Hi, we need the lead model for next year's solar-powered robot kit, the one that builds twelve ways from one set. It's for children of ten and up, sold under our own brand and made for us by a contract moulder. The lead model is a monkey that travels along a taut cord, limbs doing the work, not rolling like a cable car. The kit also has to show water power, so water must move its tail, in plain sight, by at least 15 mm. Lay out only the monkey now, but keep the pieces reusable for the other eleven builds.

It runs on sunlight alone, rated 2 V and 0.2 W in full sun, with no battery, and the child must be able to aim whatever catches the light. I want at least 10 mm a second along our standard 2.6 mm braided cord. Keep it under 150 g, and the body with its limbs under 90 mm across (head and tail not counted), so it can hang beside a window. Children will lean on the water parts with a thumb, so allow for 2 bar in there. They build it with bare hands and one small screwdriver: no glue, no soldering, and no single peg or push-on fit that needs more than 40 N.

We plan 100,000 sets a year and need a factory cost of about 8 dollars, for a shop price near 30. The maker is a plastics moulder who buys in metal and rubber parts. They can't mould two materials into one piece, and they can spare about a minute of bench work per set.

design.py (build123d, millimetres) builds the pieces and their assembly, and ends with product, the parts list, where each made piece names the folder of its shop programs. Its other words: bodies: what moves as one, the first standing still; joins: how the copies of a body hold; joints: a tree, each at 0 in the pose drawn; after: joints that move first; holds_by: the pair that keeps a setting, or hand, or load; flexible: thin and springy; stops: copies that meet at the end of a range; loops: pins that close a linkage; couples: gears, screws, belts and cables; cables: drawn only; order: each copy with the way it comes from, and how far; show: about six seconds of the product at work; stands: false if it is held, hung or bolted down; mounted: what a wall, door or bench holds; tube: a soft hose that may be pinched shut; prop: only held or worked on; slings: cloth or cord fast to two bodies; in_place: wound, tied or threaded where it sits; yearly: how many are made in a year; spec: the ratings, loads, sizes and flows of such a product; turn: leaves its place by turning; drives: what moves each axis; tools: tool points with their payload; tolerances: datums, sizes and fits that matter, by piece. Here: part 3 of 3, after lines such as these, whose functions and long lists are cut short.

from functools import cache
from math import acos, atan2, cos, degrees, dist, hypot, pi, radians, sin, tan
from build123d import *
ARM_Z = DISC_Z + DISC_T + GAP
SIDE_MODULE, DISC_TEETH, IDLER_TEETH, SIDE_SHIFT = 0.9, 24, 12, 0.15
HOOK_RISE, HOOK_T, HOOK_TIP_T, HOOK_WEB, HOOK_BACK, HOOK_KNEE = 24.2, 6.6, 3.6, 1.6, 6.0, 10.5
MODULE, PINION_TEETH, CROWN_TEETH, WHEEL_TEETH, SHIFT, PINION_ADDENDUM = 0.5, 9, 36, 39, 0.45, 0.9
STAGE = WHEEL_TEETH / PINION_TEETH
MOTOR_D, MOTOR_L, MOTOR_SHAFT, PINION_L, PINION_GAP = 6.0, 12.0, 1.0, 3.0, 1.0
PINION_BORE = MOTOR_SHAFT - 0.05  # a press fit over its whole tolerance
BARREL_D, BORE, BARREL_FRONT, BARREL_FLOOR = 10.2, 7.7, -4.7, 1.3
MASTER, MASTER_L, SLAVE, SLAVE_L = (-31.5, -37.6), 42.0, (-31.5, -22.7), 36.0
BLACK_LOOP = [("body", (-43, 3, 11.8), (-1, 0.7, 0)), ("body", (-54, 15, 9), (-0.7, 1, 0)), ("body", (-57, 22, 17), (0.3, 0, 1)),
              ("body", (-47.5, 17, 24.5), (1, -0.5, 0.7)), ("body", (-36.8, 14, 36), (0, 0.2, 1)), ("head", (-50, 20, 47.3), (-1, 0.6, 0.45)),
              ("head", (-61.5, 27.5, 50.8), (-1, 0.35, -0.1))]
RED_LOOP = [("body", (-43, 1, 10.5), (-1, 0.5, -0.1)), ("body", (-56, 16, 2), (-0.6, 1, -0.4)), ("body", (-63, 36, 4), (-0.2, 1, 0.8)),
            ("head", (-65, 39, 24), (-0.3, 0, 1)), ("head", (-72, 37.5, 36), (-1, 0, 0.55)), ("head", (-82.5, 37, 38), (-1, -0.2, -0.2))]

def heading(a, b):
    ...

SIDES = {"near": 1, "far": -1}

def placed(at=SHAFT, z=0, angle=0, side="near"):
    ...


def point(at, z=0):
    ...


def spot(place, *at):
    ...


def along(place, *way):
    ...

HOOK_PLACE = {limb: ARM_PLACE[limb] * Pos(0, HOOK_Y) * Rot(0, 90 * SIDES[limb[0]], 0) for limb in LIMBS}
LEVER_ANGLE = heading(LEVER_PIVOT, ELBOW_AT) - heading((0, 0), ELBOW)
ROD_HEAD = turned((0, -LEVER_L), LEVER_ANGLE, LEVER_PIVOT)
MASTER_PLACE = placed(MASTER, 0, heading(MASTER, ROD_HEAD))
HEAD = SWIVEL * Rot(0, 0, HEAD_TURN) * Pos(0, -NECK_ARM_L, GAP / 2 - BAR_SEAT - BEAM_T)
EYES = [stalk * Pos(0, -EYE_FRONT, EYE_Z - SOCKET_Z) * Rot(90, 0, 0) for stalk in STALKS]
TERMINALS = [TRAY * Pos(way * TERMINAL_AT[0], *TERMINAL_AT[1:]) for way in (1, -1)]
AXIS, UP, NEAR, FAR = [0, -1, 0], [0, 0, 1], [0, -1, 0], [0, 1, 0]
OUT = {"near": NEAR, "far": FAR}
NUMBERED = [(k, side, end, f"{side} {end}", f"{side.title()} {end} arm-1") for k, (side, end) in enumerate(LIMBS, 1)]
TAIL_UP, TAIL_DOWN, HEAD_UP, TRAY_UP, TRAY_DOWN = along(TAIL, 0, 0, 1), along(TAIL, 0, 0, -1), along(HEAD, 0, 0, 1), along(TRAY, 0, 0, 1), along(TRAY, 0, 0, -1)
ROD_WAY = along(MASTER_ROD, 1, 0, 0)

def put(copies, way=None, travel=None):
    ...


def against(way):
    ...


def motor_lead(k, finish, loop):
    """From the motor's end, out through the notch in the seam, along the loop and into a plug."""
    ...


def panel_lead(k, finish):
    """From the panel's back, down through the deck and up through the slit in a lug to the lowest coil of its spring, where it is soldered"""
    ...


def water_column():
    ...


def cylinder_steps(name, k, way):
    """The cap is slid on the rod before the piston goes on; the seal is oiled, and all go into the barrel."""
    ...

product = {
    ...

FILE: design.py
    "couples": [
        {"follows": "third gear", "drive": "drive", "ratio": -STAGE, "between": ["Third gear-1", "Output gear-1"]},
        {"follows": "second gear", "drive": "third gear", "ratio": -STAGE, "between": ["Second gear-1", "Third gear-1"]},
        {"follows": "crown gear", "drive": "second gear", "ratio": -STAGE, "between": ["Crown gear-1", "Second gear-1"]},
        {"follows": "rotor", "drive": "crown gear", "ratio": -CROWN_TEETH / PINION_TEETH, "between": ["Motor pinion-1", "Crown gear-1"]},
        *[couple for k, side, end, limb, arm in NUMBERED for couple in (
            {"follows": f"{limb} idler", "drive": "drive", "ratio": -DISC_TEETH / IDLER_TEETH,
             "between": [f"Idler-{k}", f"Drive disc-{1 if side == 'near' else 2}"]},
            {"follows": f"{limb} crank", "drive": f"{limb} idler", "ratio": -IDLER_TEETH / DISC_TEETH, "between": [f"Crank disc-{k}", f"Idler-{k}"]})],
        {"follows": "slave piston", "drive": "master piston", "ratio": -1, "cable": True},  # by water between equal bores
    ],
    # 0.12 mN m at the motor, 325 to 1 and 65% give the rating; the panel's current limits the peak.
    # At the worst of a turn, the hooks take 8 mN m, the oiled seals and the glands 5, the pins and side gears 4: 17 in all, and 25 with dry seals.
    "drives": [{"joint": "drive", "by": ["Motor can-1", "Motor rotor-1"], "rated": 0.025, "peak": 0.035, "speed": 120}],
    # A hook's load is the toy's own weight, which pulls it upward; nothing else is carried
    "tools": [{"on": f"Hook-{k}", "at": spot(HOOK_PLACE[side, end], ARM_Z, HOOK_RISE, 0), "payload_kg": 0.135} for k, side, end, *_ in NUMBERED],
    # Supply: one rail, the solar panel, 2 V and 100 mA in full sun. It feeds the one motor directly, 75 mA running and the panel's 100 mA stalled.
    # Panel to spring terminals by the panel's two leads, which come soldered to them; terminals to motor by the motor's black and red leads,
    # whose plugs the springs grip. All are 30 AWG, good for 0.8 A.
    # There is no switch, driver, brake or sensor: shade stops the toy, and swapping the plugs reverses it.
    "cables": [
        motor_lead(0, "#33363c plastic", BLACK_LOOP), motor_lead(1, "#d8232a plastic", RED_LOOP),
        panel_lead(0, "#33363c plastic"), panel_lead(1, "#d8232a plastic"), water_column(),
    ],
    "slings": [["Hose-1", "body", "master barrel"]],  # the hose is pressed on both nipples, bends as the master rocks, and never comes taut
    "stands": False,
    "mounted": ["Cord-1"],
    "order": [
        put("Far case-1"), put(["Neck beam-1", "Rear plug-1", "Cylinder rail-1"], NEAR, 20), put(["Gear axle-1", "Gear axle-2"], NEAR, 30),
        put("Crown gear-1", NEAR, 25),
        {"group": "motor", "steps": [put(["Motor can-1", "Motor rotor-1"]), put("Motor pinion-1", [1, 0, 0], 6)]}, put("@motor", NEAR, 25),
        put("Second gear-1", NEAR, 20), put("Third gear-1", NEAR, 20),
        {"group": "output", "steps": [put("Drive shaft-1"), put("Output gear-1", NEAR, 20)]}, put("@output", NEAR, 45),
        put("Near case-1", NEAR, 30), put(["Case screw-1", "Case screw-2", "Case screw-3"], NEAR, 30),
        *[put([f"{name}-{k + shift}" for k, at, *_ in NUMBERED if at == side], OUT[side], 15)
          for side in SIDES for name, shift in (("Idler", 0), ("Pivot pin", 0), ("Crank disc", 0), ("Pivot pin", 4))],
        *[put(copy, OUT[side], 20) for k, side in enumerate(SIDES, 1) for copy in (f"Drive disc-{k}", f"{side.title()} drive link-1", f"{side.title()} lever-1")],
        *cylinder_steps("slave", 2, [1, 0, 0]), put("@slave cylinder", [0, 0, -1], 50),
        put("Friction pin-4", [1, 0, 0], 30), put("Tail knuckle-1", [1, 0, 0], 30), put("Friction pin-1", TAIL_DOWN, 30), put("Tail rocker-1", TAIL_DOWN, 30),
        *cylinder_steps("master", 1, ROD_WAY),
        {**put("@master cylinder", along(placed(angle=LEVER_ANGLE), 0, -1, 0), 25),
         "turn": {"at": point(ROD_HEAD), "axis": AXIS, "angle": LEVER_ANGLE + 90 - heading(MASTER, ROD_HEAD)}},
        *[put(f"{side.title()} {name} bracket-1", OUT[side], 25) for side in SIDES for name in ("cylinder", "rear")],
        put("Hose-1", [-1, 0, 0], 10),  # barrels and hose are filled with water first, without air
        *[step for k, side, end, limb, arm in NUMBERED for step in (
            {"group": f"{limb} limb", "steps": [put(arm), put(f"Hook-{k}", against(OUT[side]), 10), put(f"Pivot pin-{k + 8}", OUT[side], 10)]},
            put(f"@{limb} limb", OUT[side], 45),
            {"group": f"{limb} guide", "steps": [put(f"Guide link-{k}"), put(f"Spacer pin-{k}", against(OUT[side]), 10)]}, put(f"@{limb} guide", OUT[side], 25))],
        put("Friction pin-2", TAIL_DOWN, 20), put("Tail-1", TAIL_DOWN, 20),
        put(["Neck peg-1", "Neck peg-2"], UP, 8), put("Neck block-1", UP, 8),
        {"group": "knuckle", "steps": [put("Neck knuckle-1"), put("Friction ring-1", NEAR, 12), put("Friction pin-3", HEAD_UP, 12),
                                       put("Friction ring-2", HEAD_UP, 12)]}, put("@knuckle", FAR, 12),
        {"group": "yoke", "steps": [put("Cross bar-1"), put("Neck arm-1", HEAD_UP, 8)]},
        *[{"group": f"eye {k}", "steps": [put(f"Eye cup-{k}"), put(f"Pupil-{k}", along(place, 0, 0, 1), 8), put(f"Eyelid-{k}", along(place, 0, 0, 1), 12),
                                          put(f"Eye stalk-{k}", along(place, 0, 0, -1), 8)]}
          for k, place in enumerate(EYES, 1)],
        {"group": "head", "steps": [
            put("Panel tray-1"), put("Solar panel-1", TRAY_UP, 10),  # the springs on its leads are passed down through the deck
            put(["Spring terminal-1", "Spring terminal-2"], TRAY_UP, 10), put(["Right rim-1", "Left rim-1"], TRAY_UP, 12),
            put("Right head arm-1", along(HEAD, 1, 0, 0), 10), put("Left head arm-1", along(HEAD, -1, 0, 0), 10), put("@yoke", against(HEAD_UP), 35),
            put("Right nose-1", TRAY_DOWN, 25), put("Left nose-1", TRAY_DOWN, 30), put("@eye 1", TRAY_DOWN, 30), put("@eye 2", TRAY_DOWN, 30)]},
        put("@head", HEAD_UP, 40), *[put(f"Lead plug-{k}", along(place, 0, 0, 1), 8) for k, place in enumerate(TERMINALS, 1)],
        {"put": ["Cord-1"], "in_place": "threaded"},  # the hooks are hung over the cord
    ],
    "show": [{"move": {"head tilt": 20}, "seconds": 0.5}, {"move": {"head turn": 18}, "seconds": 0.5}, {"move": {"drive": 720}, "seconds": 6, "steady": True}],
    "tolerances": {"Motor pinion": {"features": [{"at": [0, 0, PINION_L / 2], "d": PINION_BORE, "size": [-0.03, 0.03]}]}},
    "spec": {
        "grams": 130,
        "volts": 2, "watts": 0.2,
        "flows": [{"of": "water", "bar": 2, "in": spot(MASTER_PLACE, 0, 0, 0), "out": spot(placed(SLAVE), BARREL_FRONT + 2 * BARREL_FLOOR, 0, 0), "bore": 1.2}],
        "loads": [{"in": f"{name} barrel-1", "bar": 2} for name in ("Master", "Slave")]  # a thumb on a rod; the stalled motor gives about 0.5
                 + [{"on": "Hook-1", "newtons": 1.3, "way": UP, "at": spot(HOOK_PLACE["near", "front"], ARM_Z, HOOK_RISE, 0)}],  # the whole toy on one hook
    },
}
